Subject: Hand and wrist orthosis for our grasp-training trials

Hello,

We are a clinical research group studying recovery after stroke. Our patients practise reaching for and grasping objects while a stimulator works their forearm muscles. We need the worn part: a hand and wrist rehabilitation orthosis for the right arm. We will build, fit and repair it in our own workshop, about 40 a year, one for each patient. Start with the middle size. That arm measures 217 mm from elbow to wrist, 61 by 49 mm at the wrist and 77 mm across the knuckles, and the thumb is 17 mm thick.

It must hold the wrist 10 to 20 degrees extended and the thumb opposite the fingers, and we must be able to adapt it to the patient. The fingers should close together, with the knuckles free to bend from 0 to 90 degrees. Fingertips, elbow and forearm rotation stay free. Patients lift objects of up to 600 g and grip with up to 15 N. The worn mass may be 250 g at most.

Our controller needs the bend of the knuckles and middle finger joints, and the grip force from 0 to 15 N, through one 25-pin D-sub. A tag reader (868 MHz, 50 ohm, SMA) must recognise the object in the hand. The stimulator has a 62-way high-density connector with three groups of sixteen outputs and a return each, at up to 90 V. The groups serve the finger flexors, the finger extensors and the thumb extensor. Patient connectors must follow IEC 60601-1.

The boxes stand up to 0.8 m behind the elbow. A 20 N tug on a stimulation lead must not reach the electrodes. Use is indoors, on sweaty skin. The motion electronics pass from patient to patient; whatever touches skin does not.

This is middle-priced equipment: cost matters, but less than a good fit.

Kind regards

---

**What the arm and the grip ask for**

1. **The wrist carries 0.73 N·m.** I take a limp hand of 0.4 kg with its weight 50 mm ahead of the wrist, and the 600 g object at 90 mm: 3.9 × 0.05 + 5.9 × 0.09 = 0.73 N·m. A strap across the palm 55 mm ahead of the wrist then pulls with 13 N. One 106 mm behind it pulls with 7 N, and the back of the wrist takes the sum, 20 N.

2. **The thumb must resist 15 N.** The object alone needs less: with a friction of 0.5 on two sides, 5.9 / (2 × 0.5) = 5.9 N.

3. **The muscles are the motors.** With straight fingers, 15 N at the middle phalanges acts 63 mm from the knuckles and needs 0.94 N·m. Whether a stimulated hand reaches that depends on the patient.

**A splint that leaves the palm open**

4. **A rigid shell lies on the back of forearm and hand.** A palm-side splint would hold the wrist as well, but 3 mm of wall and 3.2 mm of padding would lie between palm and object, and over the flexor electrodes. The shell ends 74 mm short of the elbow, so the forearm turns freely and the shell turns with it.

5. **The shell is PLA, printed solid, 3 mm thick.** PLA softens in water at 65 °C, so the workshop can reshape it on the patient. It must first be dried and go on over the foam liner, or it burns skin that may feel little; PLA sets near 55 °C, too soon to wait until it is cool. At 40 a year, in several sizes, an injection mould would not pay. Sheet formed by hand would lack the seats for sensors and connectors. The shell is printed standing on its flat rear edge, so the face toward the arm needs no support. The price is that bending pulls the layers apart.

6. **The thumb extension sets the strength.** The load sits 42 mm ahead of its root, where the extension is 31 mm wide. As a flat 3 mm strip it would see 15 × 42 / (31 × 3² / 6) = 14 MPa; I allow 25 MPa across layers. The wall swells to 5.5 mm there, which lowers the stress further. At the wrist, even a flat strip 67 mm wide would see only 730 / 100 = 7 MPa.

7. **Three loop-fabric straps hold it.** They are 50, 48 and up to 22 mm wide at forearm, wrist and palm. Hook tape on the shell locates each one, and a sewn hook tab closes it on itself. A closed-cell foam liner stands 2 mm past the rim, so the shell's edge stays off the skin.

**Fingers that close together without a mechanism**

8. **Two soft clasps join the middle and ring fingers.** A rigid finger linkage would need its hinges in line with each patient's joints. A glove is hard to pull over a clenched hand and covers the fingertips. The clasps are TPU loops, one on each of the first two phalanges, with no link between them. Wings on the first are banded to the index and little fingers.

9. **A soft ring holds the thumb to the shell.** It passes round thumb, liner and extension, and pulls off over the tip.

10. **Clasps, ring and sensor seat are moulded in TPU.** Simple moulds serve at this volume, but every further size needs its own.

**Measuring bend and grip**

11. **Three inertial modules give two joint angles.** They sit on the back of the hand and on both clasps, and neighbours are read against each other. Each PETG case is 25 × 35.5 × 9.6 mm, printed, and closed by four screws.

12. **The modules change patients, so they slide onto rubber dovetails and click in.** They go on toward the little finger, so a tug on a finger module's cable pulls it against its stop. A corner key sits on opposite sides in the two finger modules, so they cannot be swapped.

13. **Film force sensors lie under flaps in clasps and ring.** On the clasps a button stands 1.8 mm proud above a 7 mm load disc, so the object meets it first. The thumb's sensor is smaller and turned 25 degrees toward the index finger. All three have a 20 N range.

**Forty-eight electrodes and three tails**

14. **Each muscle group gets one printed film** with sixteen pads of 12 × 10 mm and a 40 × 20 mm return. Separate electrodes would need 51 leads; the films need three. Each film ends in a 17-way tail, 14.4 mm wide.

15. **The tails latch on a ledge on the thumb side.** The connectors stand 18 mm apart. A guard outside the tails carries the forearm strap past them.

16. **A screwed bar clamps the three stimulation leads** at the shell's rear edge. It squeezes each from 3 to 2.4 mm, so a tug should end in the shell.

**Antenna and harness**

17. **The antenna is a folded-up dipole on a flat board.** A straight half wave at 868 MHz is 300 / 868 / 2 = 0.173 m, far wider than the hand. The meandered one fits a cover 96 mm long. It lies on hook and loop, at least 9 mm off the skin.

18. **The sensor and antenna cables leave on the little-finger side, away from the thumb.** Those of the two finger modules hang in loops beside the hand so that the fingers can move. Each force lead unplugs behind the elbow, so the patient's clasps come off the shared harness.

**Making**

- Filament printing: shell, sensor cases, lead clamp.
- Nylon powder printing: antenna cover.
- Moulding: TPU pieces; liner, pressed hot.
- Cutting: straps, finger bands, tapes, ties, cable sleeves, antenna pad, load discs.
- Screen printing: electrode films.
- Circuit boards: made and populated; the inertial boards are varnished against sweat.
- Bought: force sensors, gel pads, connectors, screws, cables.

**Assembly and service**

1. Rivet the tie patch to the shell; glue in the liner; stick on tapes, connector pad and sensor seat.
2. Close the modules round their boards and cables. Glue the force sensors under their flaps.
3. Stick the films on the arm, lay the shell over them, latch the tails and screw down the lead clamp.
4. Close the palm strap, then wrist, then forearm.
5. Slide on the thumb ring and proximal clasp, wind the finger bands, then slide on the middle clasp.
6. Click on the modules, press on the antenna, join the leads and close the ties.

For the next patient, modules, antenna and harness come off without tools. Shell, clasps, ring, force sensors, stimulation leads and cable sleeves stay with their patient.

**Check against the brief**

- Wrist 10 to 20 degrees extended, adaptable: met without load, 15 degrees, and reshaped warm; the heat that reaches the skin, on a healthy arm first, and the sag with a 600 g object, through strap and foam, are to be tested.
- Thumb held against 15 N: a single grip is met by the flat-strip estimate, 14 MPa with the load at the ring and 15 × 65 / 46.5 = 21 MPa with it on the bare tip, of 25 allowed. The notch at the root and repeated grips are not in that sum and have to be worked out. I expect about 5 mm of give at the thumb; to be tested.
- Fingers close together: to be tested on patients.
- Knuckles 0 to 90 degrees: missed. An empty hand pinches the index finger on the thumb ring at about 73 degrees, earlier if the index is curled. The thumb extension must hold thumb and ring clear of the index up to 90 degrees, yet still opposite the fingers; where has to be worked out, and the thumb's strength again with it.
- Free elbow and forearm: met for the shell, which ends 74 mm short of the elbow; whether straps and cables hold back a full turn is to be tested.
- Free fingertips: missed. They are uncovered, but when they bend far their pulps press on the front edge of the middle clasp. That edge must be set back, how far to be worked out; the force sensor there may have to be smaller.
- 600 g object: met for the shell, 7 MPa at the wrist against 25; strap closures to be tested.
- 250 g worn: to be tested. The shell is about 72 cm³ × 1.24 = 89 g and the rest an estimated 118 g, which leaves 43 g for the worn cables, their sleeves, the cores' cover and the tails' shroud.
- Joint angles and 0 to 15 N through one 25-pin D-sub: plug and range met, with 20 N sensors; accuracy to be tested. The whole grip at the thumb is missed: objects also bear on the bare thumb tip, so the thumb sensor reads only part of it. The ring must carry its sensor out under the tip, which costs the thumb some feel; how far out has to be worked out, and how much of a grip it then reads is to be tested.
- Tag reader: SMA plug and 50 ohm lead met; reading to be tested on the hand.
- Stimulator outputs: met, 48 pads and three returns on 51 of 62 ways. The array connectors bear 150 V; the plug's rating for 90 V must be confirmed.
- IEC 60601-1 connectors: the stimulation plug's contacts lie 2 mm back in an insulating nose; compliance to be tested. Missed for the films' tails: their contacts lie bare until latched, with the pads already on the arm; they need a shroud, still to be designed.
- 0.8 m to the boxes: met; the shortest coil pays out 4.25 × 2π × 34.5 mm = 0.92 m.
- 20 N tug: to be tested; I estimate 30 N of hold a lead.
- Sweat: to be tested.
- Shared motion electronics: met for the modules, which sit on the patient's own parts; missed for the shared cables, which can brush the arm. They must be wiped between patients, so those of the two finger modules have a smooth jacket; a braid would soak up sweat. Where they touch skin they also need a wrap-round fabric sleeve that stays with its patient; where that is as arm and fingers move has to be worked out. It takes its share of the 43 g.
- Middle price: not costed; moulds for further sizes are the risk.
- Middle size: met, drawn on an arm with your five measures; fit to be tested.
- Own workshop: printing in filament, cutting and assembly suit it. Please tell me whether you can also mould, screen-print, print nylon powder and populate boards, or must buy that in.

Two more faults stay open. If the little finger does not curl along, it pushes the middle force sensor's sleeve aside once the clasped fingers' middle joints pass about 65 degrees; the sleeve must move out of its way, and its new place be worked out. The finger force leads run as unjacketed cores for a short way, which keeps them supple but easy to snag; they need a soft cover.

The model that follows does not yet have the moved ring, the set-back clasp edge, the sensor under the thumb's tip or the cable sleeves, nor the moved sensor sleeve, the cores' cover and the tails' shroud. All seven hold up its release.

design.py (build123d, millimetres) builds the pieces and their assembly, and ends with product, the parts list, where each made piece names the folder of its shop programs. Its other words: bodies: what moves as one, the first standing still; joins: how the copies of a body hold; joints: a tree, each at 0 in the pose drawn; flexible: thin and springy; cables: drawn only; order: each copy with the way it comes from, and how far; show: about six seconds of the product at work; stands: false if it is held, hung or bolted down; mounted: what a wall, door or bench holds; prop: only held or worked on; carries: the load of its use; yearly: how many are made in a year; spec: the ratings, loads, sizes and flows of such a product; tools: tool points with their payload. Part 1 of 3:

FILE: design.py
"""RETRAINER hand and wrist orthosis, wrist-locking variant for a right arm.

The wearer's muscles are the motors: three electrode arrays stimulate them, a dorsal shell holds wrist and thumb,
and two soft clasps move the fingers together. Inertial sensors, force sensors and a tag antenna close the loop.
"""
import math
from functools import cache

from build123d import *


# Pose. In ARM, x runs to the fingers, y to the thumb side (radial) and z out of the back of the forearm.
WRIST_HEIGHT = 48
FOREARM_ROLL = 45
WRIST_EXTENSION = 15
KNUCKLE_AT, KNUCKLE_ROLL, KNUCKLE_YAW, KNUCKLE_BEND = (82, -5, 2), 5, -11, 5
ARM = Pos(0, 0, WRIST_HEIGHT) * Rot(FOREARM_ROLL, 0, 0)
KNUCKLES = Rot(0, -WRIST_EXTENSION, 0) * Pos(KNUCKLE_AT) * Rot(KNUCKLE_ROLL, 0, KNUCKLE_YAW)
FINGERS = ARM * KNUCKLES * Rot(0, KNUCKLE_BEND, 0)

# Shell
SHELL_WALL, SHELL_EDGE, SHELL_REAR, SHELL_WRAP = 3, 1.2, -143, 80
# Rows of its inner face: x, then y and z of the crown, the ulnar side and the radial side.
SHELL_ROWS = [(-160, 0, 32, -35, -2, 35.5, -2), (-100, 0, 29.5, -34.5, -2, 34, -2), (-50, 0, 27.5, -34, -2, 33.5, -2),
              (-8, 0, 25.5, -34, -2, 33.5, -2), (12, 0, 26.5, -34, -2, 35.5, -4), (30, -2, 30.5, -35, 0, 40, -7),
              (50, -5, 35, -39, 4, 50, -14), (70, -8, 39.5, -43, 8, 56, -21), (90, -8, 40, -45, 9, 59, -29), (120, -8, 32, -45, 4, 63, -42)]
# Its rim as x and the angle from the crown: rear, ulnar side, knuckle edge, thumb notch, thumb extension, radial side.
SHELL_RIM = [(-149, -8), (-143, -22), (-136, -34), (-124, -41), (-105, -42), (-76, -41), (-45, -43), (-28, -56), (-12, -78),
             (8, -85), (30, -84), (48, -82), (58, -74), (62, -58), (65, -37), (67, -11), (69, 8), (70, 23), (71, 32), (69, 38), (63, 41),
             (56, 43), (51, 47), (51, 53), (57, 57), (67, 61), (76, 68), (86, 73), (97, 75), (103, 77), (105, 81), (103, 85), (97, 87), (84, 87),
             (60, 89), (30, 90), (0, 88), (-40, 84), (-90, 84), (-122, 84), (-136, 78), (-143, 66), (-149, 52)]
# The wall swells at the root of the thumb extension: x, from angle, to angle, height
THUMB_RIB = [(20, 62, 82, -0.5), (35, 57, 85, 1.8), (50, 57, 86, 2.5), (62, 62, 86, 2.2), (73, 69, 86, 1.3), (84, 75, 85, -0.3)]
# Ledge for the array connectors on the radial side: y of its face, then from and to in x and in z
LEDGE_FACE, LEDGE_X, LEDGE_Z, LEDGE_PAD = 37.5, (-137, -82), (-18, 8), (54, 18, 1.5)
# The guard hangs under the ledge on two cheeks and carries the forearm strap past the film tails, which come up behind it
GUARD_Y, GUARD_FOOT, GUARD_ROUND, GUARD_CHEEK = (40.8, 44.8), -27, 3, 2.5
# A bar is screwed down on the rear cheek, and a tooth squeezes each stimulation lead in its groove
CLAMP_Z, CLAMP_THICK, CLAMP_END, CLAMP_PITCH, CLAMP_TOOTH = (-22, 0), 4, 3, 4.2, (3, 2.4, 0.6)
LINER_WALL, LINER_OVERHANG, RIM_POINTS = 3.2, 2, 200

# Straps and ties. Rows: angle round the limb, rear edge, front edge, height above the first turn.
STRAP_THICK, TAPE_THICK, BAND_THICK, LAYER_GAP = 1.5, 1, 1, 0.25
STRAP_LAP, BAND_LAP = STRAP_THICK + TAPE_THICK, BAND_THICK + LAYER_GAP
STRAP_WIDE, PALM_STRAP_WIDE, BAND_WIDE = 50, 22, 12
STRAP_EASE, BAND_EASE, LINE_TURN = 8, 6, 20  # degrees over which the fabric evens out a corner, and between its sections
STRAP_PULL, STRAP_TURN = 0.3, 8  # how far a strap is drawn in, and its radius round the shell's rim
STRAPS = {
    "forearm": [(a, x, x + STRAP_WIDE, lift) for a, x, lift in [(-35, -128, 0), (0, -128, 0), (90, -135, 0), (200, -131, 0),
                                                                (310, -128, STRAP_LAP), (360, -128, STRAP_LAP), (450, -135, STRAP_LAP), (490, -134, STRAP_LAP)]],
    "wrist": [(a, x, x + STRAP_WIDE - 2, lift) for a, x, lift in [(-55, -44, 0), (0, -43, 0), (80, -47, 0), (180, -46, 0),
                                                                  (295, -44, STRAP_LAP), (360, -43, STRAP_LAP), (440, -47, STRAP_LAP), (470, -47, STRAP_LAP)]],
    "palm": [(a, x, x + PALM_STRAP_WIDE - narrowing, lift) for a, x, narrowing, lift in [(-52, 40, 0, 0), (-20, 38, 0, 0), (20, 42, 0, 0), (125, 57, 3, 0), (200, 45, 1, 0),
                                                                                         (300, 39, 0, STRAP_LAP), (345, 37, 2, STRAP_LAP), (400, 42, 3, STRAP_LAP)]]}
STRAP_SPANS = {"forearm": (-128, -80, -63, 84), "wrist": (-44, 4, -86, 88), "palm": (42, 62, -84, 44)}  # from x, to x, and the angles that bear on the shell
STRAP_BITE = {"forearm": 0.6, "wrist": 0.8, "palm": 8}  # drawn in under the limb; the palm strap bows back over its long span and presses 1 mm
# Hook tapes on the shell, hook tabs under the straps' free ends, and the patch under the bundle tie: from angle, to angle, rear edge, width
TAPES = {"forearm": (-30, 20, -122, 38), "wrist": (-35, 55, -38, 38), "palm": (-50, 20, 44, 12)}
TABS = {"forearm": (440, 485, -130, 40), "wrist": (400, 465, -42, 38), "palm": (330, 388, 43, 13)}
TIE_PATCH = (-29, -6, -141, 11)
RIVET, RIVET_BORE, RIVET_HEAD, RIVET_PLAY, RIVET_SET = 3, 2.2, (7, 0.6), 0.2, 0.4  # cap rivet through patch and shell, and how far it squeezes the patch
FINGER_BAND = [(2, BAND_LAP), (130, BAND_LAP), (220, 0), (480, 0)]  # from its free end on the wing, round the outer side
TIE_WIDE = 15
# Radius, length of the flats, thickness and width; each tie squeezes what it holds
TIE_SIZES = {"bundle": (5, 2, 1.5, TIE_WIDE), "trunk": (3.1, 2, 1.5, TIE_WIDE), "loop": (2.7, 6, 1.5, TIE_WIDE), "lead": (4.3, 0.6, 0.5, 12)}
TIE_BENDS = 3

# Inertial sensor module: x along the finger, nose toward -y.
CASE_HALF, CASE_NOSE, CASE_NOSE_HALF, CASE_HIGH, CASE_SPLIT = 12.5, 23, 4.5, 9.6, 4.5
CASE_WALL, CASE_FLOOR, CASE_ROOF, CASE_CHAMFER, CASE_CORNER = 1.7, 3, 1.2, 1.3, 1
CASE_GRIP, CASE_PLAY, LEAD_IN = 6, 0.3, 0.4
TONGUE, TONGUE_PLAY = 1.3, 0.15  # runs round inside the seam and bears on the board
GRIP_BORE, GRIP_RIB = 4.8, 1.8  # rib that squeezes the cable
SCREW, SCREW_LONG, SCREW_HEAD, SCREW_PITCH, SCREW_SUNK = 2, 8, 4, 0.9, 0.1
SCREW_SPACING, SCREW_HOLE, SCREW_PILOT, PILOT_DEEP, CASE_POST = 15.6, 2.4, 1.7, 4.8, 5.1
RAIL_LONG, RAIL_TOP, RAIL_ROOT, RAIL_HIGH, RAIL_NECK, RAIL_AT = 12, 9, 6.4, 1.8, 0.45, 4.5  # rubber dovetail under each module
RAIL_PINCH, BARB_HIGH, BARB_RAMP, BARB_LAND, BARB_AT, BARB_PLAY = 0.03, 0.7, 1.4, 0.6, 5.8, 0.1  # the barb stands on the flank opposite the key
RAIL_KEY, KEY_SIDES = (2.5, 5), {"hand": 1, "proximal": 1, "middle": -1}  # notch in a leading corner: no module goes home turned round or on the other clasp
RAIL_SLIDE = RAIL_LONG + CASE_PLAY
RAIL_ROOM = 0.3  # over the dovetail, which bears on its flanks alone
BOARD_SIDE, BOARD_THICK, BOARD_KEY, BOARD_CORNER, BOARD_HOLE = 21, 0.8, (3, 1.5), 0.6, 2.2
SOCKET, SOCKET_AT, PLUG, PLUG_DEPTH = (7, 4.25, 2.9), -7.5, (6, 5, 2), 3  # JST SH, 5 ways
PLUG_WAYS, PLUG_PITCH, PLUG_PINCH = 5, 1, 0.04
BOOT_BEND, BOOT_BORE, BOOT_NECK, BOOT_COLLAR = 4.5, 3, 5.2, (7.5, 3)
HAND_SEAT = Pos(22.3, -6, 33.5) * Rot(4, -11, -13)
SEAT_THICK, SEAT_DEEP, SEAT_CORNER = 1.2, 8, 2

# Antenna: y along the dipole, x = 0 on its straight front edge.
ANTENNA = Pos(40, 15, 91) * Rot(-5, -3, -30)
ANTENNA_HALF, ANTENNA_TIP, ANTENNA_ROOT, ANTENNA_TAB, ANTENNA_TAB_HALF = 48, 10, 21, 35, 10.5
ANTENNA_THICK, ANTENNA_RIM, ANTENNA_CORNER, FEED_BOSS, FEED_LONG = 2.2, 1.2, 2, 7.4, 13
FEED_AT, FEED_GAP, FEED_POCKET, FEED_RIB = -24, 2.6, (5.4, 5), (1.2, 0.4)  # eyelets, the room over their solder, and the rib that grips the lead
FEED_CORE, FEED_BRAID = 0.6, 1  # the coaxial lead's tinned core, and its braid twisted to a pigtail
# Hook-and-loop pad under the antenna, and its land on the shell: from and to in x and in y, under the dipole and under the feed tab
ANTENNA_PAD, ANTENNA_PAD_THICK = [((-16.5, -1.5), (-8, 22)), ((-32, -12), (-8, 9))], 3

# The wearer's fingers: y and z in the row, radius, lengths of the three phalanges, spread, bend of middle and fingertip joints.
FINGER = {"index": (33.5, -2, 8.8, (42, 24, 14), 0, 9, 8), "middle": (9, 0, 8.6, (44, 27, 16), 0, 14, 11),
          "ring": (-9, 0, 8.6, (44, 26, 9), 0, 14, 15), "little": (-36, -5.5, 7.8, (34, 17, 11), -30, 32, 9)}
FINGER_TAPER, JOINT_PLAY, KNUCKLE_RADIUS, KNUCKLE_SPAN = 0.8, 0.1, 10.5, (-39, 38)
# The wearer's forearm and hand: x, then y and z of the crown, the ulnar side, the radial side and the keel
ARM_ROWS = [(-172, 4, 33, -31, -2, 39, -2, 4, -37), (-158, 2, 30.5, -32, -5, 36, -2, 1, -37.5), (-146, 0, 28.3, -33.5, -9, 32, -3, -2, -38),
            (-100, 0, 26.4, -35, -11, 31, -3, -3, -38), (-78, 0, 25.4, -35, -11, 30.7, -3, -3, -37.5), (-52, 0, 24.4, -33, -9, 30.4, -2, -3, -30),
            (-8, 0, 22.3, -30.7, -4, 30.3, -2, 0, -27), (12, 0, 23.2, -30.5, -2, 31.5, -4, 0, -24), (30, -2, 27, -31, 0, 34, -2, -2, -16),
            (48, -5, 31, -34.5, 4, 32, 9, -4, -5), (62, -7, 33.8, -38, 11, 31, 17, -4, 2)]
FOREARM_AXIS, FOREARM_RADIUS = (-172, 4, -2), 35
PALM_END = (-2, -37, 36, 9.5)  # x, from y, to y and half the thickness, at the knuckles
WEB = [(0, -38, 37, 10), (13, -42, 40, 8.5)]
ELBOW_AT, ELBOW_RADIUS, ELBOW_LEAN, UPPER_ARM_LONG = (-217, 31, 44), 44, (-9, -37), 100
THUMB_AT, THUMB_ANGLE, THUMB_RADIUS = 93, 80.5, 8.5
THUMB_BONES = [((16, 12, -6), 15), ((52, 34, -12), 11)]
THUMB_TIP, THUMB_TIP_RADIUS = (25, 0, 1), 7

# Clasps, in the frame of their fingers. Side outlines: rear and front edge on the back, then on the palm side.
CLASP_WALL, CLASP_GRIP, CLASP_DECK, CLASP_CUSP = 2.5, 0.3, 3.4, 4.5
CLASP_CORE = 3.5  # cores out the ridge between the fingers
PROXIMAL_SIDE, MIDDLE_SIDE = (20, 37, 14.5, 29), (3, 22, 11.5, 26)
PROXIMAL_SEAT, MIDDLE_SEAT = (27, -5), (12, -1)
WING_HALF, WING_THICK, WING_SKIN, WING_WIDE, WING_CREASE = 9.5, 4.5, 2.6, 17, 1
BAND_SLOT = 3
WING_FRONT = {"index": 35, "little": 30}
EAR_RADIUS, EAR_GROOVE = 2.6, 0.8
PAD_SKIN, PAD_FLAP, FLAP_ROOT = 1.3, 1.4, 1.4  # rubber over and under each force sensor
PAD_BUTTON, BUTTON_TOP = (12, 1.8), 6  # stands over the load disc, so that what is gripped meets it first
RING_WIDE, RING_WALL, RING_CHANNEL, RING_CORNER, RING_RIDGE, RING_BAR = 17, 2, 23, 3, (7, 1.4), (12, 4, 0.5)
RING_PAD_TURN, RING_PAD_AT, RING_SKIN = 25, 4, 1.1  # the thumb's sensor lies in the ring's wall where the index meets it, toward the tip; the rubber under it
SENSOR_HEAD, SENSOR_TAIL, SENSOR_THICK, DISC_DIAMETER, DISC_THICK = 14, 7.6, 0.2, 7, 0.8  # film force sensor with a 9.5 mm spot
SMALL_HEAD, SMALL_TAIL, SMALL_DISC = 7.6, 5.5, 4  # the thumb's, with a 5 mm spot
# Each finger sensor's tail runs flat under the ring finger and turns up beside its clasp: length of the flat, and of the rise
PROXIMAL_TAIL, PROXIMAL_SKEW, MIDDLE_TAIL, TAIL_BEND, TAIL_ENTRY = (28.5, 19.5), 30, (19.4, 7.5), 3.5, 3
TAIL_LEAST = 2.5  # the smallest inside radius that a sensor's printed tail bears
FOLD_SLANT, FOLD_ANGLE, FOLD_BEND, FOLD_RUN = 42, 120, TAIL_LEAST + SENSOR_THICK / 2, 5.5  # under the bead the middle one folds out and back toward the wrist
THUMB_WRAP, THUMB_LIFT, THUMB_RUN = 70, 0.2, 3.5  # the thumb's follows the ring round to its far side, just off the rubber and out of the grasp
# Sleeves over the tails' crimped contacts, as from and to across the tail and along it, and their thickness
MIDDLE_SLEEVE, MIDDLE_SLEEVE_THICK = [((-4.4, 4.4), (-16, 0)), ((-11.5, -1.5), (-23, -7))], 3
PROXIMAL_SLEEVE, PROXIMAL_SLEEVE_THICK = [((-17, 4.8), (-4.2, 0))], 3
THUMB_SLEEVE, THUMB_SLEEVE_THICK, THUMB_SLEEVE_BASE, SLEEVE_CORNER = [((-4, 12), (-6, 0))], 3, 0.5, 0.6
CORE, CORE_PITCH = 1, 2.54  # the two cores of a force sensor's lead run bare from its jacket to the sleeve

# Electrode arrays: four strips of four pads and one return on a comb of printed film. x runs along the strips, the run round the arm
PAD, PAD_PITCH, PAD_COUNT, RETURN_PAD, GEL_THICK = (12, 10), 15, 4, (40, 20), 1
STRIP_PITCH, RETURN_GAP, FILM_MARGIN = 13, 5, 0.5
FILM_THICK, FILM_RADIUS, FILM_BEND, FILM_CORNER = 0.25, 32, 3, 0.8
TRACK_PITCH, TRACKS = 0.8, PAD_COUNT ** 2 + 1
ARRAY_PLUG, ARRAY_PLUG_FLOOR, ARRAY_PLUG_ENTRY, ARRAY_PLUG_LEAD, ARRAY_PLUG_ROUND = (17.4, 11, 4.5), 0.7, 6, (1.8, 2.8), 1.2
# Rear end of the axis that the film is rolled about, its slope, the angle where the film begins, its way round the arm, x and z of its connector's mouth
ARRAYS = {"finger": ((-143, 0, -3.2), 2.2, -38, 1, -127.5, -9), "thumb": ((-79, 0, -5.4), 2.8, -46, 1, -91.5, -17), "flexor": ((-134, -3.2, -7.3), 0, 268, -1, -109.5, -13)}

# Harness
FINGER_CABLE, TRUNK, BRANCH, FEEDER, LEAD, WIRE, ARRAY_LEAD = 6, 5.5, 5, 4, 2.8, 0.8, 3
JUNCTION_LONG, JUNCTION_RADIUS, JUNCTION_WALL, JUNCTION_FLUTES = 36, 7.2, 1.3, (14, 0.35)
LEG_LONG, LEG_WALL, CABLE_TIE, CABLE_TIE_HEAD = 31, 0.6, (2.5, 0.8), (4, 4, 3)
NECK_LONG = 13  # the junction's rear leg, which the trunk tie is wound on
SPLICE = (10, 0, 0)  # where the trunk's cores are soldered to the three sensor cables
# Each force sensor's lead unplugs behind the elbow. Plug and socket: diameter and length of the body, then both diameters and the length of the boot
LEAD_PLUG, LEAD_SOCKET, SOCKET_RING = (9, 25, 8, 5, 17), (11, 16, 8, 6, 1), (0.4, 2.5)  # the socket's rear end
PLUG_INSERT, SOCKET_INSERT = 4, 10  # how far behind the mating face each cable is soldered to its contacts
PLUG_NOSE, NOSE_KEY, NOSE_BEAD = (6.5, 7), 0.6, (0.3, 1.2, 4)  # its flat keys it, and its bead snaps into the socket
DSUB_25, DSUB_62 = (53, 47.04, 39), (69.3, 63.5, 55.4)  # flange, screw centres and shell of D-sub sizes B and C
DSUB_HOOD, DSUB_HOOD_HIGH, DSUB_SHELL = 40, 15, (6, 8.4)
DSUB_PIN, DSUB_SOCKET, SOCKET_RECESS = 0.9, 1.3, 2  # the patient's contacts lie back in an insulating nose, IEC 60601-1 8.5.2.3
SMA_FLATS, SMA_NUT, SMA_FERRULE = 8, 8, (4.5, 14)

BUNDLE_TIE, JUNCTION_LINE = ((-138, -39.2, 67.8), (-124, -39.5, 66)), ((-75, -47, 51), (-4, -67, 22))  # place, and a point ahead
# Mating face of each lead connector and a point toward its plug: proximal clasp, middle clasp and thumb ring; then where the ties lie on the first two
LEAD_JOINTS, LEAD_TIES_AT = [((-312, -3, 45), (-310, 0, 87)), ((-315, 21, 29), (-306, 38, 59))], (19, 6.5)
THUMB_JOINT = ((-427, -5, 5.5), (-402, 12, 5.5))
SENSOR_PLUG_AT, STIMULATION_PLUG_AT = Pos(-422, -189) * Rot(0, 0, -55), Pos(-370, 158) * Rot(0, 0, 135)
# A metre of each lead lies coiled on the table and pays out as the arm reaches: centre, angle where it runs in, quarter turns (clockwise if negative), rise of a turn, straight run out
SENSOR_COIL, ARRAY_COIL = ((-431, -84), 125, 13, 6.4, 40), ((-312, 103), -90, -17, 3.4, 18)
ANTENNA_PLUG_AT = Pos(-452, -206, SMA_FLATS / 2) * Rot(0, 0, -85)

LOW = (Align.CENTER, Align.CENTER, Align.MIN)


def spot(frame, x=0, y=0, z=0):
    return (frame * Pos(x, y, z)).position


def way(frame, x=0, y=0, z=0):
    return (spot(frame, x, y, z) - frame.position).normalized()


def between(rows, x):
    """The sizes at x, on smooth curves that pass through the rows and never overshoot them."""
    k = max(0, min(len(rows) - 2, sum(r[0] <= x for r in rows) - 1))

    def slope(j, i):
        rates = [(b[i] - a[i]) / (b[0] - a[0]) for a, b in zip(rows[max(j - 1, 0):j + 1], rows[max(j - 1, 0) + 1:j + 2])]
        return 2 * rates[0] * rates[-1] / (rates[0] + rates[-1]) if rates[0] * rates[-1] > 0 else 0

    a, b = rows[k], rows[k + 1]
    step = b[0] - a[0]
    t = (x - a[0]) / step
    return [(1 + 2 * t) * (1 - t) ** 2 * a[i] + t * t * (3 - 2 * t) * b[i] + t * (1 - t) * step * ((1 - t) * slope(k, i) - t * slope(k + 1, i)) for i in range(1, len(a))]


# ---------------------------------------------------------------- shell and liner

def shell_section(x, angle):
    """Two quarter ellipses, which run on straight past SHELL_WRAP so that the shell lifts off the arm."""
    crown_y, crown_z, *sides = between(SHELL_ROWS, x)
    side_y, side_z = sides[2:] if angle > 0 else sides[:2]
    turn, past = math.radians(min(abs(angle), SHELL_WRAP)), math.radians(max(abs(angle) - SHELL_WRAP, 0))
    return Vector(x, crown_y + (side_y - crown_y) * (math.sin(turn) + past * math.cos(turn)), side_z + (crown_z - side_z) * (math.cos(turn) - past * math.sin(turn)))


def shell_normal(x, angle):
    return (shell_section(x + 2, angle) - shell_section(x - 2, angle)).cross(shell_section(x, angle + 1) - shell_section(x, angle - 1)).normalized()


def shell_point(x, angle, lift=0):
    return shell_section(x, angle) + shell_normal(x, angle) * lift


@cache
def shell_face(lift=0):
    """The untrimmed face between shell and liner, or one parallel to it."""
    grid = [[shell_point(x, angle, lift) for angle in range(-108, 109, 9)] for x in range(-160, 121, 10)]
    return Face.make_surface_from_array_of_points(grid, tol=0.08, min_deg=3, max_deg=3)


@cache
def trimmed(overhang):
    """The shell's inner face inside its rim, grown by overhang."""
    rim = Edge.make_spline([(x, angle, 0) for x, angle in SHELL_RIM])
    places = [tuple(rim.position_at(k / RIM_POINTS))[:2] for k in range(RIM_POINTS + 1)]
    points, knife = [shell_point(*place) for place in places], []
    for k, place in enumerate(places):
        normal = shell_normal(*place)
        outward = (points[min(k + 1, RIM_POINTS)] - points[max(k - 1, 0)]).cross(normal).normalized()
        knife.append([points[k] + outward * overhang + normal * reach for reach in (-2, 0, 2)])
    face = shell_face().split(Plane.YZ.offset(SHELL_REAR - 2 * LINER_OVERHANG))
    pieces = face.split(Face.make_surface_from_array_of_points(knife, tol=0.15, max_deg=3), keep=Keep.ALL)
    return min(pieces, key=lambda f: f.bounding_box().max.X)


def rail_section(pinch=0):
    with BuildSketch(Plane.XZ.offset(-RAIL_AT)) as section:
        flank = [(RAIL_ROOT / 2 + pinch, 0), (RAIL_ROOT / 2 + pinch, RAIL_NECK), (RAIL_TOP / 2 + pinch, RAIL_HIGH)]
        Polygon(*flank, *[(-y, z) for y, z in flank[::-1]], align=None)
    return section.sketch


def key_block(side, play=0):
    """The corner of the dovetail that is left to its module's key."""
    wide, long = RAIL_KEY
    with BuildPart() as part:
        with Locations((side * (RAIL_TOP / 2 + play), RAIL_AT + RAIL_LONG / 2, 0)):
            Box(2 * wide, 2 * long, RAIL_HIGH, align=LOW)
    return part.part


def barb(side, play=0):
    """A ridge up one flank of the slideway, from its foot to its roof. The rubber rides up its long ramp, and its notch clicks in over it."""
    wall, rise = side * RAIL_ROOT / 2, RAIL_HIGH - RAIL_NECK
    crest, root = wall - side * (BARB_HIGH + play), wall + side * CASE_PLAY
    first, last = BARB_AT - play, BARB_AT + BARB_RAMP + BARB_LAND + BARB_HIGH + play
    lean = Vector(side * (RAIL_TOP - RAIL_ROOT) / 2, 0, rise)
    with BuildPart() as part:
        with BuildSketch(Plane.XY.offset(RAIL_NECK)) as plan:
            Polygon(*[(root, first), (root, last), (wall, last), (crest, last - BARB_HIGH), (crest, first + BARB_RAMP), (wall, first)][::side], align=None)
        extrude(amount=-RAIL_NECK)
        extrude(plan.sketch, amount=lean.length, dir=lean)
    return part.part


@cache
def rail(module):
    """The dovetail that a sensor module slides onto from the thumb side, so that its cable pulls it against the stop."""
    with BuildPart() as part:
        extrude(rail_section(RAIL_PINCH), amount=RAIL_LONG / 2, both=True)
        chamfer(part.faces().sort_by(Axis.Y)[-1].edges().sort_by(Axis.Z)[1:], LEAD_IN)
        add(key_block(KEY_SIDES[module]), mode=Mode.SUBTRACT)
        add(barb(-KEY_SIDES[module], BARB_PLAY), mode=Mode.SUBTRACT)
    return part.part


def seat(frame, plan, heading=None):
    """A flat land that grows out of the shell's wall."""
    with BuildPart() as part:
        extrude(frame * plan, amount=2 * SEAT_DEEP if heading is None else 3 * SEAT_DEEP, dir=heading or way(frame, z=-1))
    return max(part.part.split(shell_face(SHELL_WALL / 2), keep=Keep.ALL), key=lambda s: s.center().Z + s.center().Y * way(frame, z=1).Y)


def patches(spans, radius):
    """Rectangles that overlap, each from and to in x and in y, as one outline with round corners."""
    with BuildSketch() as plan:
        for (x0, x1), (y0, y1) in spans:
            with Locations(((x0 + x1) / 2, (y0 + y1) / 2)):
                Rectangle(x1 - x0, y1 - y0)
        fillet(plan.vertices(), radius)
    return plan.sketch


def thumb_rib():
    """Its sections are lenses, whose edges run out inside the wall."""
    sections = []
    for x, first, last, high in THUMB_RIB:
        places = [(first + (last - first) * k / 6, 1 - (k / 3 - 1) ** 2) for k in range(7)]
        outer = [shell_point(x, a, SHELL_WALL - 0.7 + (high + 0.7) * swell) for a, swell in places]
        inner = [shell_point(x, a, SHELL_WALL / 3) for a, _ in places]
        outer, inner = ([Vector(x, p.Y + (p.X - x) * (n := shell_normal(x, a)).X / n.Y, p.Z) for p, (a, _) in zip(line, places)] for line in (outer, inner))
        sections.append(Face(Wire([Edge.make_spline(outer), Edge.make_line(outer[-1], inner[-1]), Edge.make_spline(inner[::-1]), Edge.make_line(inner[0], outer[0])])))
    with BuildPart() as part:
        loft(sections)
    return part.part


ANTENNA_SEAT = ARM.inverse() * ANTENNA * Pos(0, 0, -ANTENNA_PAD_THICK)
LEDGE = Plane((0, LEDGE_FACE, 0), x_dir=(1, 0, 0), z_dir=(0, -1, 0))
RIVET_PLACE = (TIE_PATCH[2] + TIE_PATCH[3] / 2, sum(TIE_PATCH[:2]) / 2 - 1)
RIVET_AT = Plane(shell_point(*RIVET_PLACE, RIVET_HEAD[1]), z_dir=shell_normal(*RIVET_PLACE)).location


def connector_frame(name):
    """Middle of the lower edge of the connector's mouth, with y up the ledge and z into it."""
    x, z = ARRAYS[name][-2:]
    return Pos(x, LEDGE_FACE + LEDGE_PAD[2], z) * Rot(0, ARRAYS[name][1], 0) * Rot(90, 0, 0)


LEAD_OUTLET = Pos(-ARRAY_PLUG[0] / 2, ARRAY_PLUG_LEAD[0], -ARRAY_PLUG_LEAD[1])
CLAMP_WIDE, CLAMP_LONG = LEDGE_X[0] - SHELL_REAR, CLAMP_Z[1] - CLAMP_Z[0]
# Middle of the clamp's seat, with y along the bar and z into the cheek; along it, the grooves and the screws
CLAMP_AT = Pos(SHELL_REAR + CLAMP_WIDE / 2, LEDGE_FACE + LEDGE_PAD[2] + ARRAY_PLUG_LEAD[1] + ARRAY_LEAD / 2, sum(CLAMP_Z) / 2) * Rot(90, 0, 0)
CLAMP_GROOVES = {"finger": CLAMP_PITCH, "flexor": 0, "thumb": -CLAMP_PITCH}
CLAMP_SCREWS = [(0, side * (CLAMP_LONG / 2 - CLAMP_END)) for side in (-1, 1)]


def ledge():
    """The plate for the array connectors, with the guard under it and the seat of the lead clamp behind it."""
    (inner, outer), back, low, front = GUARD_Y, LEDGE_FACE - SHELL_WALL, LEDGE_Z[0], LEDGE_X[1] + GUARD_CHEEK
    with BuildPart() as part:
        with BuildSketch(Plane.YZ.offset(SHELL_REAR)) as section:
            Polygon((back, GUARD_FOOT + GUARD_ROUND), (inner, GUARD_FOOT), (outer, GUARD_FOOT), (outer, low), (LEDGE_FACE, low), (LEDGE_FACE, low + 2 * SEAT_CORNER), (back, low + 2 * SEAT_CORNER), align=None)
            fillet(section.vertices().sort_by_distance((outer, GUARD_FOOT, 0))[0], GUARD_ROUND)
            fillet([section.vertices().sort_by_distance((*corner, 0))[0] for corner in ((back, GUARD_FOOT + GUARD_ROUND), (outer, low))], SHELL_EDGE)
        extrude(amount=front - SHELL_REAR)
        extrude(LEDGE * patches([((LEDGE_X[0], front), LEDGE_Z)], SEAT_CORNER), amount=SHELL_WALL)
        with BuildSketch(Plane.YZ.offset(LEDGE_X[0])):  # the tails' window, open below and flared to lead them in
            Polygon((back - 1, GUARD_FOOT), (inner + 2 * LEAD_IN, GUARD_FOOT), (inner, GUARD_FOOT + 4 * LEAD_IN), (inner, low), (back - 1, low), align=None)
        extrude(amount=LEDGE_X[1] - LEDGE_X[0], mode=Mode.SUBTRACT)
        with Locations(CLAMP_AT):
            Box(CLAMP_WIDE, CLAMP_LONG, CLAMP_AT.position.Y - back, align=LOW)
            Box(CLAMP_WIDE, CLAMP_LONG + 2 * CASE_PLAY, CLAMP_THICK, align=(Align.CENTER, Align.CENTER, Align.MAX), mode=Mode.SUBTRACT)
            with Locations(*CLAMP_SCREWS):
                Cylinder(SCREW_PILOT / 2, PILOT_DEEP, align=LOW, mode=Mode.SUBTRACT)
        with BuildSketch(CLAMP_AT * Plane.YZ.location):
            with Locations(*[(y, 0) for y in CLAMP_GROOVES.values()]):
                SlotOverall(2 * ARRAY_LEAD, ARRAY_LEAD, rotation=90)
        extrude(amount=CLAMP_WIDE / 2, both=True, mode=Mode.SUBTRACT)
    return part.part


@cache
def make_shell():
    with BuildPart() as part:
        thicken(trimmed(0), SHELL_WALL, normal_override=(0, 0, 1))
        fillet(part.edges().sort_by(SortBy.LENGTH)[-2:].sort_by(lambda e: e.bounding_box().max.Z)[-1], SHELL_EDGE)
        split(bisect_by=Plane.YZ.offset(SHELL_REAR))
        add(thumb_rib())
        add(seat(HAND_SEAT * Pos(0, 0, -SEAT_THICK), patches([[(-CASE_HALF - 0.5, CASE_HALF + 0.5)] * 2], SEAT_CORNER)))
        add(seat(ANTENNA_SEAT, patches(ANTENNA_PAD[:1], SEAT_CORNER)))
        add(seat(ANTENNA_SEAT, patches(ANTENNA_PAD[1:], SEAT_CORNER), (0, -1, -0.1)))
        add(ledge())
        with Locations(RIVET_AT):
            Cylinder(RIVET / 2 + RIVET_PLAY, 2 * SHELL_WALL, mode=Mode.SUBTRACT)
            Cylinder(RIVET_HEAD[0] / 2 + RIVET_PLAY, SHELL_WALL, align=(Align.CENTER, Align.CENTER, Align.MAX), mode=Mode.SUBTRACT)
    return part.part


def make_lead_clamp():
    """It bears on z = 0, and its teeth reach into the grooves."""
    with BuildPart() as part:
        with BuildSketch():
            SlotOverall(CLAMP_LONG, CLAMP_WIDE - CASE_PLAY, rotation=90)
        extrude(amount=-CLAMP_THICK)
        chamfer(part.faces().sort_by(Axis.Z)[0].edges(), LEAD_IN)
        with Locations(*[(0, y) for y in CLAMP_GROOVES.values()]):
            Box(*CLAMP_TOOTH, align=LOW)
        with Locations(*[Pos(x, y, SCREW_SUNK - CLAMP_THICK) * Rot(180, 0, 0) for x, y in CLAMP_SCREWS]):
            CounterSinkHole(SCREW_HOLE / 2, SCREW_HEAD / 2, CLAMP_THICK, 90)
    return part.part


def make_connector_pad():
    with BuildPart() as part:
        with BuildSketch():
            RectangleRounded(*LEDGE_PAD[:2], SEAT_CORNER)
        extrude(amount=-LEDGE_PAD[2])
    return part.part


RIVET_GRIP = SHELL_WALL - RIVET_HEAD[1] + TAPE_THICK - RIVET_SET


def make_rivet_post():
    """Its head bears on z = 0."""
    with BuildPart() as part:
        Cylinder(RIVET_HEAD[0] / 2, RIVET_HEAD[1], align=(Align.CENTER, Align.CENTER, Align.MAX))
        with BuildSketch():
            Circle(RIVET / 2)
            Circle(RIVET_BORE / 2, mode=Mode.SUBTRACT)
        extrude(amount=RIVET_GRIP)
    return part.part


def make_rivet_cap():
    with BuildPart() as part:
        Cylinder(RIVET_HEAD[0] / 2, RIVET_HEAD[1], align=LOW)
        fillet(part.edges().sort_by(Axis.Z)[-1], RIVET_HEAD[1] - 0.1)
        Cylinder(RIVET_BORE / 2 + 0.02, RIVET_GRIP - 0.5, align=(Align.CENTER, Align.CENTER, Align.MAX))
    return part.part


def make_sensor_seat():
    with BuildPart() as part:
        with BuildSketch():
            RectangleRounded(2 * CASE_HALF, 2 * CASE_HALF, SEAT_CORNER)
        extrude(amount=-SEAT_THICK)
        add(rail("hand"))
    return part.part


@cache
def make_liner():
    with BuildPart() as part:
        thicken(trimmed(LINER_OVERHANG), LINER_WALL, normal_override=(0, 0, -1))
        split(bisect_by=Plane.YZ.offset(SHELL_REAR - LINER_OVERHANG))
    return part.part


# ---------------------------------------------------------------- the wearer's arm (a prop)

def arm_point(x, angle):
    crown_y, crown_z, ulnar_y, ulnar_z, radial_y, radial_z, keel_y, keel_z = between(ARM_ROWS, x)
    across, up = math.sin(math.radians(angle)), math.cos(math.radians(angle))
    side_y, side_z = (radial_y, radial_z) if across > 0 else (ulnar_y, ulnar_z)
    pole_y, pole_z = (crown_y, crown_z) if up > 0 else (keel_y, keel_z)
    return Vector(x, pole_y + (side_y - pole_y) * abs(across), side_z + (pole_z - side_z) * abs(up))


def hand_section(x, y0, y1, half):
    """Points round a section of the hand that is fuller than an ellipse."""
    turns = [math.radians(a) for a in range(180, 540, 15)]
    return [Vector(x, (y0 + y1) / 2 + (y1 - y0) / 2 * math.sin(t), half * math.copysign(abs(math.cos(t)) ** 0.7, math.cos(t))) for t in turns]


def outline(points):
    return Face(Wire(Edge.make_spline(points, periodic=True, parameters=list(range(len(points) + 1)))))


def bone_section(long, start_radius, end_radius):
    with BuildSketch() as section:
        with BuildLine():
            side = Polyline((long + end_radius, 0), (0, 0), (0, start_radius), (long, end_radius))
            RadiusArc(side @ 1, side @ 0, end_radius)
        make_face()
    return section.sketch


def bone(start, end, start_radius, end_radius):
    """A tapered length of finger with a round end."""
    with BuildPart() as part:
        revolve(bone_section((Vector(end) - Vector(start)).length, start_radius, end_radius), axis=Axis.X)
    return toward(start, end) * part.part


def toward(start, end):
    """A frame at start whose x points to end."""
    along = (Vector(end) - Vector(start)).normalized()
    return Plane(start, x_dir=along, z_dir=along.cross(Vector(0, 1, 0))).location


def knuckle_roll(play=0):
    with BuildPart() as part:
        with BuildSketch():
            with Locations((0, (KNUCKLE_SPAN[0] + KNUCKLE_SPAN[1]) / 2)):
                SlotOverall(KNUCKLE_SPAN[1] - KNUCKLE_SPAN[0] + 2 * play, 2 * (KNUCKLE_RADIUS + play), rotation=90)
            split(bisect_by=Plane.YZ)
        revolve(axis=Axis.Y)
    return part.part


THUMB_WAY = (shell_point(THUMB_AT + 8, THUMB_ANGLE) - shell_point(THUMB_AT - 8, THUMB_ANGLE)).normalized()
THUMB = Plane(shell_point(THUMB_AT, THUMB_ANGLE, -LINER_WALL - THUMB_RADIUS), x_dir=THUMB_WAY,
              z_dir=THUMB_WAY.cross(shell_normal(THUMB_AT, THUMB_ANGLE)).cross(THUMB_WAY)).location


@cache
def make_forearm():
    with BuildPart() as part:
        stations = [-172, -160, -146, -130, -110, -90, -70, -50, -30, -10, 8, 24, 38, 50, 61]
        loft([outline([arm_point(x, a) for a in range(180, 540, 15)]) for x in stations] + [KNUCKLES * outline(hand_section(*PALM_END))])
        add(KNUCKLES * knuckle_roll(JOINT_PLAY), mode=Mode.SUBTRACT)
        (base, base_radius), (ball, ball_radius) = THUMB_BONES
        add(bone(base, ball, base_radius, ball_radius))
        add(bone(ball, spot(THUMB, -RING_WIDE / 2 - 3), ball_radius - 0.3, THUMB_RADIUS + 0.2))
        add(THUMB * bone((-RING_WIDE / 2 - 3, 0, 0), (RING_WIDE / 2 + 2, 0, 0), THUMB_RADIUS, THUMB_RADIUS - 0.1))
        add(THUMB * bone((RING_WIDE / 2 + 2, 0, 0), THUMB_TIP, THUMB_RADIUS - 0.4, THUMB_TIP_RADIUS))
    return part.part


ELBOW = Pos(ELBOW_AT)
UPPER_ARM = ELBOW * Rot(*ELBOW_LEAN, 0)


def make_elbow():
    centre = spot(ARM.inverse() * ELBOW)
    with BuildPart() as part:
        with BuildSketch(Plane.YZ.offset(FOREARM_AXIS[0] - JOINT_PLAY)):
            with Locations(FOREARM_AXIS[1:]):
                Circle(FOREARM_RADIUS)
        with BuildSketch(Plane(centre, x_dir=(0, 1, 0), z_dir=(1, 0, 0))):
            Circle(ELBOW_RADIUS - 3)
        loft()
        with Locations(centre):
            Sphere(ELBOW_RADIUS, rotation=(0, 90, 0))
        split(bisect_by=Plane.YZ.offset(FOREARM_AXIS[0] - JOINT_PLAY), keep=Keep.BOTTOM)
    return part.part


def make_upper_arm():
    with BuildPart() as part:
        Cylinder(ELBOW_RADIUS - 3, UPPER_ARM_LONG, align=LOW)
        fillet(part.edges().sort_by(Axis.Z)[-1], 6)
        Sphere(ELBOW_RADIUS + 2 * JOINT_PLAY, mode=Mode.SUBTRACT)
    return part.part


@cache
def make_proximal_phalanges():
    with BuildPart() as part:
        for x, y0, y1, half in WEB:
            with BuildSketch(Plane.YZ.offset(x)):
                with Locations(((y0 + y1) / 2, half - WEB[0][3])):
                    SlotOverall(y1 - y0, 2 * half)
        loft()
        add(knuckle_roll())
        for y, z, radius, (long, _, _), *_ in FINGER.values():
            add(bone((WEB[1][0] - 1, y, z), (long, y, z), radius, radius - 0.1))
            with Locations((WEB[1][0] - 2, y, z)):
                Sphere(radius + 0.2, rotation=(0, 90, 0))
    return part.part


def make_phalanx(name, k):
    """Middle (1) or end (2) phalanx, with the socket of its joint at the origin."""
    radius, lengths = FINGER[name][2:4]
    ball = radius - 0.1 - FINGER_TAPER * (k - 1)
    with BuildPart() as part:
        with BuildSketch():
            add(bone_section(lengths[k], ball - 0.05, ball - FINGER_TAPER))
            Circle(ball + JOINT_PLAY, mode=Mode.SUBTRACT)
        revolve(axis=Axis.X)
    return part.part


def finger_frame(name, k):
    y, z, _, lengths, spread, middle_bend, tip_bend = FINGER[name]
    frame = FINGERS * Pos(lengths[0], y, z) * Rot(0, 0, spread) * Rot(0, middle_bend, 0)
    return frame if k == 1 else frame * Pos(lengths[1], 0, 0) * Rot(0, tip_bend, 0)


MIDDLES = finger_frame("middle", 1) * Pos(0, -FINGER["middle"][0], 0)


# ---------------------------------------------------------------- straps, bands and ties

def ring_of(x, y, z, wide, high=None):
    return [Vector(x, y + wide * math.sin(math.radians(a)), z + (high or wide) * math.cos(math.radians(a))) for a in range(0, 360, 5)]


def reaches(cloud):
    """How far the points reach out, at each degree round the limb."""
    return [max(p.Y * math.sin(math.radians(a)) + p.Z * math.cos(math.radians(a)) for p in cloud) for a in range(360)]


def wound(rear, front, rows, ease, pull=0, step=7):
    """Lines across a band that is wound round two sections, as (rear point, front point, outward normal) on its inner face.

    Its stiffness evens out their corners over ease degrees, and it is drawn in by pull.
    """
    first, last = rows[0][0], rows[-1][0]
    lifts = {a: between(rows, min(max(a, first), last))[2] - pull for a in range(first - 5 * ease, last + 5 * ease + 1)}
    sections = [(cloud[0].X, reaches(cloud)) for cloud in (rear, front)]

    def ruling(angle):
        outward = Vector(0, math.sin(math.radians(angle)), math.cos(math.radians(angle)))
        onward = outward.cross(Vector(1, 0, 0))
        weights = [(a, math.exp(-((a - angle) / ease) ** 2 / 2)) for a in range(int(angle) - 5 * ease, int(angle) + 5 * ease + 1)]
        total = sum(w * math.cos(math.radians(a - angle)) for a, w in weights)
        a, b = (Vector(x, 0, 0) + outward * sum(w * (reach[k % 360] + lifts[k]) for k, w in weights) / total
                + onward * math.degrees(sum(w * (reach[k % 360] + lifts[k]) * (k - angle) for k, w in weights) / ease ** 2) / total for x, reach in sections)
        return a, b, (b - a).cross(onward).normalized()

    angles = range(first, last + 1)
    middles, run = [(a + b) / 2 for a, b, _ in map(ruling, angles)], [0]
    for a, b in zip(middles, middles[1:]):
        run.append(run[-1] + (b - a).length)
    edges = [(run[angle - first], x0, x1) for angle, x0, x1, _ in rows]
    spacing = [(along / step + (angle - first) / LINE_TURN, angle, along) for angle, along in zip(angles, run)]
    count, lines = math.ceil(spacing[-1][0]), []
    for k in range(count + 1):
        angle, along = between(spacing, spacing[-1][0] * k / count)
        a, b, normal = ruling(angle)
        lines.append((*(a + (b - a) * ((x - a.X) / (b.X - a.X)) for x in between(edges, along)), normal))
    return lines


def band(lines, thick):
    sections = [(a, b, b + n * thick, a + n * thick) for a, b, n in lines]
    rails = [Edge.make_spline(list(points), parameters=list(range(len(lines)))) for points in zip(*sections)]
    sides = [Face.make_surface_from_curves(a, b) for a, b in zip(rails, rails[1:] + rails[:1])]
    with BuildPart() as part:
        add(Solid(Shell(sides + [Face(Wire.make_polygon(sections[k])) for k in (0, -1)])))
    return part.part


@cache
def under_strap(name):
    """The two sections that a strap is pulled round: hook tape on the shell, the skin, and under the forearm strap the flexor array, the connectors and the guard."""
    near, far, first, last = STRAP_SPANS[name]

    def section(x):
        points = [shell_point(x, a, SHELL_WALL + TAPE_THICK) for a in range(first, last + 1, 2)]
        points += [arm_point(x, a) - Vector(0, math.sin(math.radians(a)), math.cos(math.radians(a))) * STRAP_BITE[name] for a in range(0, 360, 4)]
        points += [p for a in (first, last) for p in ring_of(*shell_point(x, a, SHELL_WALL + TAPE_THICK - STRAP_TURN), STRAP_TURN)]
        if name == "forearm":
            corner = ARRAY_PLUG[1] - ARRAY_PLUG_ROUND, ARRAY_PLUG_ROUND - ARRAY_PLUG[2]
            points += [p for array in ARRAYS for p in ring_of(*spot(connector_frame(array), 0, *corner), ARRAY_PLUG_ROUND)]
            points += ring_of(x, GUARD_Y[1] - GUARD_ROUND, GUARD_FOOT + GUARD_ROUND, GUARD_ROUND) + ring_of(x, GUARD_Y[1] - SHELL_EDGE, LEDGE_Z[0] - SHELL_EDGE, SHELL_EDGE)
            points += [spot(on_film("flexor", 0, run), z=STRAP_PULL / 2) for run in range(0, round(FILM_WRAP), 2)]
        return [Vector(x, p.Y, p.Z) for p in points]

    pairs = list(zip(section(near), section(far)))
    edges = min(row[1] for row in STRAPS[name]), max(row[2] for row in STRAPS[name])
    return [[a + (b - a) * ((x - near) / (far - near)) for a, b in pairs] for x in edges]


@cache
def strap_lines(name):
    return wound(*under_strap(name), STRAPS[name], STRAP_EASE, STRAP_PULL)


def patch_lines(strap, size, lift):
    first, last, rear, wide = size
    return wound(*under_strap(strap), [(a, rear, rear + wide, lift) for a in (first, last)], STRAP_EASE, STRAP_PULL)


def tape_lines(name):
    return patch_lines(name, TAPES[name], -TAPE_THICK)


def tab_lines(name):
    return patch_lines(name, TABS[name], STRAP_THICK)


def tie_patch_lines():
    first, last, rear, wide = TIE_PATCH
    sections = [[Vector(x, *tuple(shell_point(x, a, SHELL_WALL))[1:]) for a in range(-SHELL_WRAP, SHELL_WRAP, 2)] for x in (rear, rear + wide)]
    return wound(*sections, [(a, rear, rear + wide, 0) for a in (first, last)], BAND_EASE, STRAP_PULL * (BAND_EASE / STRAP_EASE) ** 2)


def wing_place(name):
    """Centre of the wing's oval over an outer finger, and the side that it lies on."""
    y, z, radius = FINGER[name][:3]
    side = math.copysign(1, y)
    return y + side * (WING_HALF - radius), z + radius + WING_SKIN - WING_THICK, side


@cache
def finger_band_lines(name):
    y, z, radius = FINGER[name][:3]
    wing_y, wing_z, side = wing_place(name)
    rear = WING_FRONT[name] - (WING_WIDE + BAND_WIDE) / 2 - 0.5
    rows = sorted((int(side) * a, lift) for a, lift in FINGER_BAND)
    clouds = [ring_of(x, y, z, radius) + ring_of(x, wing_y, wing_z, WING_HALF, WING_THICK) + ring_of(x, y - side * (radius - 2), wing_z + WING_THICK - 2.5, 2)
              for x in (rear, rear + BAND_WIDE)]
    return wound(*clouds, [(a, rear, rear + BAND_WIDE, lift) for a, lift in rows], BAND_EASE, step=4)


def make_forearm_strap():
    return band(strap_lines("forearm"), STRAP_THICK)


def make_wrist_strap():
    return band(strap_lines("wrist"), STRAP_THICK)


def make_palm_strap():
    return band(strap_lines("palm"), STRAP_THICK)


def make_hook_tape(name):
    return band(tape_lines(name), TAPE_THICK)


def make_hook_tab(name):
    return band(tab_lines(name), TAPE_THICK)


def make_tie_patch():
    with BuildPart() as part:
        add(band(tie_patch_lines(), TAPE_THICK))
        with Locations(RIVET_AT):
            Cylinder(RIVET / 2 + RIVET_PLAY, 3 * SHELL_WALL, mode=Mode.SUBTRACT)
    return part.part


def make_finger_band(name):
    return band(finger_band_lines(name), BAND_THICK)


def tie_radii(name):
    """Inside radius of each half turn."""
    radius, _, thick, _ = TIE_SIZES[name]
    return [radius + k * (thick + LAYER_GAP) / 2 for k in range(TIE_BENDS)]


def make_tie(name):
    """A turn and a half of back-to-back hook-and-loop tape."""
    radius, flat, thick, wide = TIE_SIZES[name]
    with BuildPart() as part:
        with BuildSketch(Plane.YZ):
            with BuildLine():
                ends = []
                for lift in (0, thick):
                    run = Line((-flat / 2, radius + lift), (flat / 2, radius + lift))
                    start = run @ 0
                    for inside in tie_radii(name):
                        bend = JernArc(run @ 1, run % 1, inside + lift, -180)
                        run = Line(bend @ 1, bend @ 1 + bend % 1 * flat)
                    ends.append((start, run @ 1))
                for inner, outer in zip(*ends):
                    Line(inner, outer)
            make_face()
        extrude(amount=wide / 2, both=True)
    return part.part


# ---------------------------------------------------------------- clasps, thumb ring and force sensors

PAIR_HALF = FINGER["middle"][0]
PROXIMAL_BORE = FINGER["middle"][2] - CLASP_GRIP
MIDDLE_BORE = PROXIMAL_BORE - FINGER_TAPER / 2 - 0.1
PAD_SLIT = SENSOR_THICK + DISC_THICK
FLAP_HALF = SENSOR_HEAD / 2 + 1
RING_BORE = THUMB_RADIUS - CLASP_GRIP
RING_OUTSIDE, RING_FLOOR = RING_BORE + RING_WALL, RING_BORE + RING_SKIN
# Each sensor's outer face in its clasp or ring, with z toward the finger and the tail toward -y
IN_PROXIMAL = Pos(sum(PROXIMAL_SIDE[2:]) / 2, 0, -PROXIMAL_BORE - PAD_SKIN - SENSOR_THICK) * Rot(0, 0, PROXIMAL_SKEW)

IN_MIDDLE = Pos(sum(MIDDLE_SIDE[2:]) / 2, 0, -MIDDLE_BORE - PAD_SKIN - SENSOR_THICK)
IN_RING = Rot(-RING_PAD_TURN, 0, 0) * Pos(RING_PAD_AT, 0, -RING_FLOOR - SENSOR_THICK) * Rot(0, 0, 180)


def sensing_flap(floor):
    """A flap on a thin root, and the slit under it: what the hand grips presses it onto load disc and sensor."""
    with BuildSketch() as flap:
        with Locations((FLAP_ROOT / 2, -floor - PAD_SLIT - PAD_FLAP)):
            Rectangle(2 * FLAP_HALF + FLAP_ROOT, PAD_FLAP + PAD_SLIT + 1, align=(Align.CENTER, Align.MIN))
        fillet(flap.vertices().group_by(Axis.Y)[0], 1)
        with Locations((-1, -floor)):
            Rectangle(2 * FLAP_HALF + 2, 1.1, align=(Align.CENTER, Align.MIN), mode=Mode.SUBTRACT)
    with BuildSketch() as slit:
        with Locations((-1, -floor)):
            Rectangle(2 * FLAP_HALF + 2, PAD_SLIT, align=(Align.CENTER, Align.MAX))
    return flap.sketch, slit.sketch


def pad_button(place):
    with BuildPart() as part:
        with Locations(place * Pos(0, 0, -DISC_THICK - PAD_FLAP) * Rot(180, 0, 0)):
            Cone(PAD_BUTTON[0] / 2, BUTTON_TOP / 2, PAD_BUTTON[1], align=LOW)
    return part.part


def clasp_section(bore):
    """The loop round the middle and ring fingers."""
    half, floor, deck = PAIR_HALF + bore + CLASP_WALL, -bore - PAD_SKIN, bore + CLASP_DECK
    flap, slit = sensing_flap(-floor)
    with BuildSketch() as section:
        Polygon((-half, floor), (half, floor), (half, deck), (-half, deck), align=None)
        fillet(section.vertices().group_by(Axis.Y)[0], bore + 0.5)
        fillet(section.vertices().group_by(Axis.Y)[-1], CLASP_WALL)
        add(flap)
        add(slit, mode=Mode.SUBTRACT)
        with Locations((PAIR_HALF, 0), (-PAIR_HALF, 0)):
            Circle(bore, mode=Mode.SUBTRACT)
        Rectangle(PAIR_HALF, 2 * CLASP_CUSP, mode=Mode.SUBTRACT)
        with Locations((0, (CLASP_CUSP + deck) / 2)):
            Circle(CLASP_CORE / 2, mode=Mode.SUBTRACT)
    return section.sketch


def clasp_side(side, bore):
    """Seen from the side, the palm half is set away from the middle joint so that the finger can close."""
    rear, front, palm_rear, palm_front = side
    with BuildSketch(Plane.XZ) as section:
        Polygon((palm_rear, -2 * bore), (palm_front, -2 * bore), (palm_front, -bore + 1), (front, 2), (front, 2 * bore), (rear, 2 * bore), (rear, 2), (palm_rear, -bore + 1), align=None)
    return section.sketch


def wing_section(name):
    """A half arch on an outer finger, hinged to the clasp by a crease."""
    y, z, radius = FINGER[name][:3]
    wing_y, wing_z, side = wing_place(name)
    wall, top = side * (PAIR_HALF + PROXIMAL_BORE + CLASP_WALL), wing_z + WING_THICK
    with BuildSketch() as section:
        with Locations((wing_y, wing_z)):
            Ellipse(WING_HALF, WING_THICK)
        corners = [(wall - side, z + 4), (y - side * radius / 2, z + 2), (wing_y, wing_z), (wing_y - side * 3, top - 0.6), (wall + side * 2 * WING_CREASE, top - 0.6),
                   (wall + side * WING_CREASE / 2, top - 0.5 - 2 * WING_CREASE), (wall - side, top - 0.5 - 2 * WING_CREASE)]
        Polygon(*corners[::int(side)], align=None)
        with Locations((y, z)):
            Circle(radius, mode=Mode.SUBTRACT)
    return section.sketch


def band_slot(name):
    y, z, radius = FINGER[name][:3]
    side = wing_place(name)[2]
    with BuildPart() as part:
        with Locations((WING_FRONT[name] - WING_WIDE / 2 - 0.5, y - side * radius, z)):
            Box(BAND_WIDE + 0.6, BAND_SLOT, 5 * radius, align=LOW)
    return part.part


@cache
def make_proximal_clasp():
    with BuildPart() as part:
        extrude(Plane.YZ * clasp_section(PROXIMAL_BORE), amount=PROXIMAL_SIDE[1] + 1, dir=(1, 0, 0))
        extrude(clasp_side(PROXIMAL_SIDE, PROXIMAL_BORE), amount=3 * PAIR_HALF, both=True, mode=Mode.INTERSECT)
        for name, front in WING_FRONT.items():
            extrude(Plane.YZ.offset(front) * wing_section(name), amount=WING_WIDE, dir=(-1, 0, 0))
            add(band_slot(name), mode=Mode.SUBTRACT)
        add(pad_button(IN_PROXIMAL))
        with Locations((*PROXIMAL_SEAT, PROXIMAL_BORE + CLASP_DECK)):
            add(rail("proximal"))
    return part.part


@cache
def make_middle_clasp():
    with BuildPart() as part:
        with BuildSketch(Plane.YZ):
            add(clasp_section(MIDDLE_BORE))
            ear = PAIR_HALF + MIDDLE_BORE + CLASP_WALL
            with Locations((ear, MIDDLE_BORE - 2), (-ear, MIDDLE_BORE - 2)):
                Circle(EAR_RADIUS)
            with Locations((ear + EAR_GROOVE, MIDDLE_BORE + 0.5), (-ear - EAR_GROOVE, MIDDLE_BORE + 0.5)):
                Circle(EAR_GROOVE + 0.2, mode=Mode.SUBTRACT)
        extrude(amount=MIDDLE_SIDE[3] + 1)
        extrude(clasp_side(MIDDLE_SIDE, MIDDLE_BORE), amount=4 * PAIR_HALF, both=True, mode=Mode.INTERSECT)
        add(pad_button(IN_MIDDLE))
        with Locations((*MIDDLE_SEAT, MIDDLE_BORE + CLASP_DECK)):
            add(rail("middle"))
    return part.part


def ring_flap():
    """On the pulp the ring's wall is split into a floor and a flap, with sensor and load disc between them. The flap's root runs out into the ring."""
    half, floor, face = SMALL_HEAD / 2 + 0.5, -RING_FLOOR, -RING_FLOOR - PAD_SLIT - PAD_FLAP
    with BuildSketch() as flap:
        Polygon((-half - FLAP_ROOT / 2, face), (half, face), (half, floor), (1 - RING_OUTSIDE, -half), align=None)
        fillet(flap.vertices().sort_by_distance((-half, face, 0))[0], RING_CORNER)
        fillet(flap.vertices().sort_by_distance((half, face, 0))[0], 1)
    with BuildSketch() as slit:
        with Locations((-half, floor)):
            Rectangle(RING_OUTSIDE + half, PAD_SLIT, align=(Align.MIN, Align.MAX))
    return [Rot(0, 0, -RING_PAD_TURN) * shape.sketch for shape in (flap, slit)]


@cache
def make_thumb_ring():
    stack, side = LINER_WALL + SHELL_WALL, RING_CHANNEL / 2 + RING_WALL
    channel = THUMB_RADIUS + stack / 2 - 0.3
    flap, slit = ring_flap()
    with BuildPart() as part:
        with BuildSketch(Plane.YZ):
            Circle(RING_OUTSIDE)
            Rectangle(2 * RING_OUTSIDE, channel, align=(Align.CENTER, Align.MIN))
            add(flap)
            add(slit, mode=Mode.SUBTRACT)
            with Locations((0, channel)):  # the channel takes the shell's thumb extension
                RectangleRounded(2 * side, stack + 0.6 + 2 * RING_WALL, RING_CORNER)
                RectangleRounded(RING_CHANNEL, stack + 0.6, RING_CORNER - RING_WALL, mode=Mode.SUBTRACT)
            Circle(RING_BORE, mode=Mode.SUBTRACT)
            Rectangle(2 * RING_BORE - 0.2, THUMB_RADIUS, align=(Align.CENTER, Align.MIN), mode=Mode.SUBTRACT)
        extrude(amount=RING_WIDE / 2, both=True)
        with BuildSketch(Plane.XY.offset(THUMB_RADIUS + stack + RING_WALL)):
            RectangleRounded(RING_RIDGE[0] + 2, RING_CHANNEL - 2 * RING_CORNER, 1.5)
        extrude(amount=RING_RIDGE[1], taper=45)
        with BuildSketch(Plane.XZ.offset(side)):
            with Locations((0, channel)):
                RectangleRounded(*RING_BAR[:2], 1)
        extrude(amount=RING_BAR[2], taper=45)
    return part.part


def risen(flat, rise):
    """Frame in the middle of a sensor's film where its tail has turned up and risen so far. The tail runs on toward -y."""
    return Pos(0, -flat, SENSOR_THICK / 2) * Rot(-90, 0, 0) * Pos(0, -rise, 0)


def turned(angle, radius):
    """From one end of a bend in a tail to the other; a positive one goes toward the finger."""
    return Pos(0, 0, radius) * Rot(-math.copysign(angle, radius), 0, 0) * Pos(0, 0, -radius)


# Where each tail enters its sleeve, in its sensor's frame
FOLD_AT = risen(*MIDDLE_TAIL) * Rot(0, 0, FOLD_SLANT)
ON_MIDDLE_TAIL = FOLD_AT * turned(FOLD_ANGLE, -FOLD_BEND) * Rot(0, 0, -FOLD_SLANT) * Pos(0, -FOLD_RUN, 0)
ON_PROXIMAL_TAIL = risen(*PROXIMAL_TAIL) * Pos(0, TAIL_ENTRY, 0)
WRAP_RADIUS = RING_OUTSIDE + THUMB_LIFT
KINK_ANGLE = math.degrees(math.acos((RING_FLOOR - TAIL_LEAST) / (WRAP_RADIUS - TAIL_LEAST)))
THUMB_FLAT = (WRAP_RADIUS - TAIL_LEAST) * math.sin(math.radians(KINK_ANGLE))
THUMB_BENDS = [(KINK_ANGLE, TAIL_LEAST + SENSOR_THICK / 2), (RING_PAD_TURN + THUMB_WRAP - KINK_ANGLE, WRAP_RADIUS + SENSOR_THICK / 2)]
ON_THUMB_TAIL = Pos(0, -THUMB_FLAT, SENSOR_THICK / 2) * turned(*THUMB_BENDS[0]) * turned(*THUMB_BENDS[1]) * Pos(0, -THUMB_RUN, 0)


def bent_sensor(flat, rise):
    """Its sensing face is z = 0, its tail toward -y."""
    with BuildPart() as part:
        with BuildLine():
            path = FilletPolyline((0, 0, SENSOR_THICK / 2), risen(flat, 0).position, risen(flat, rise).position, radius=TAIL_BEND)
        with BuildSketch(Plane(path @ 0, x_dir=(1, 0, 0), z_dir=path % 0)):
            Rectangle(SENSOR_TAIL, SENSOR_THICK)
        sweep(path=path)
        Cylinder(SENSOR_HEAD / 2, SENSOR_THICK, align=LOW)
    return part.part
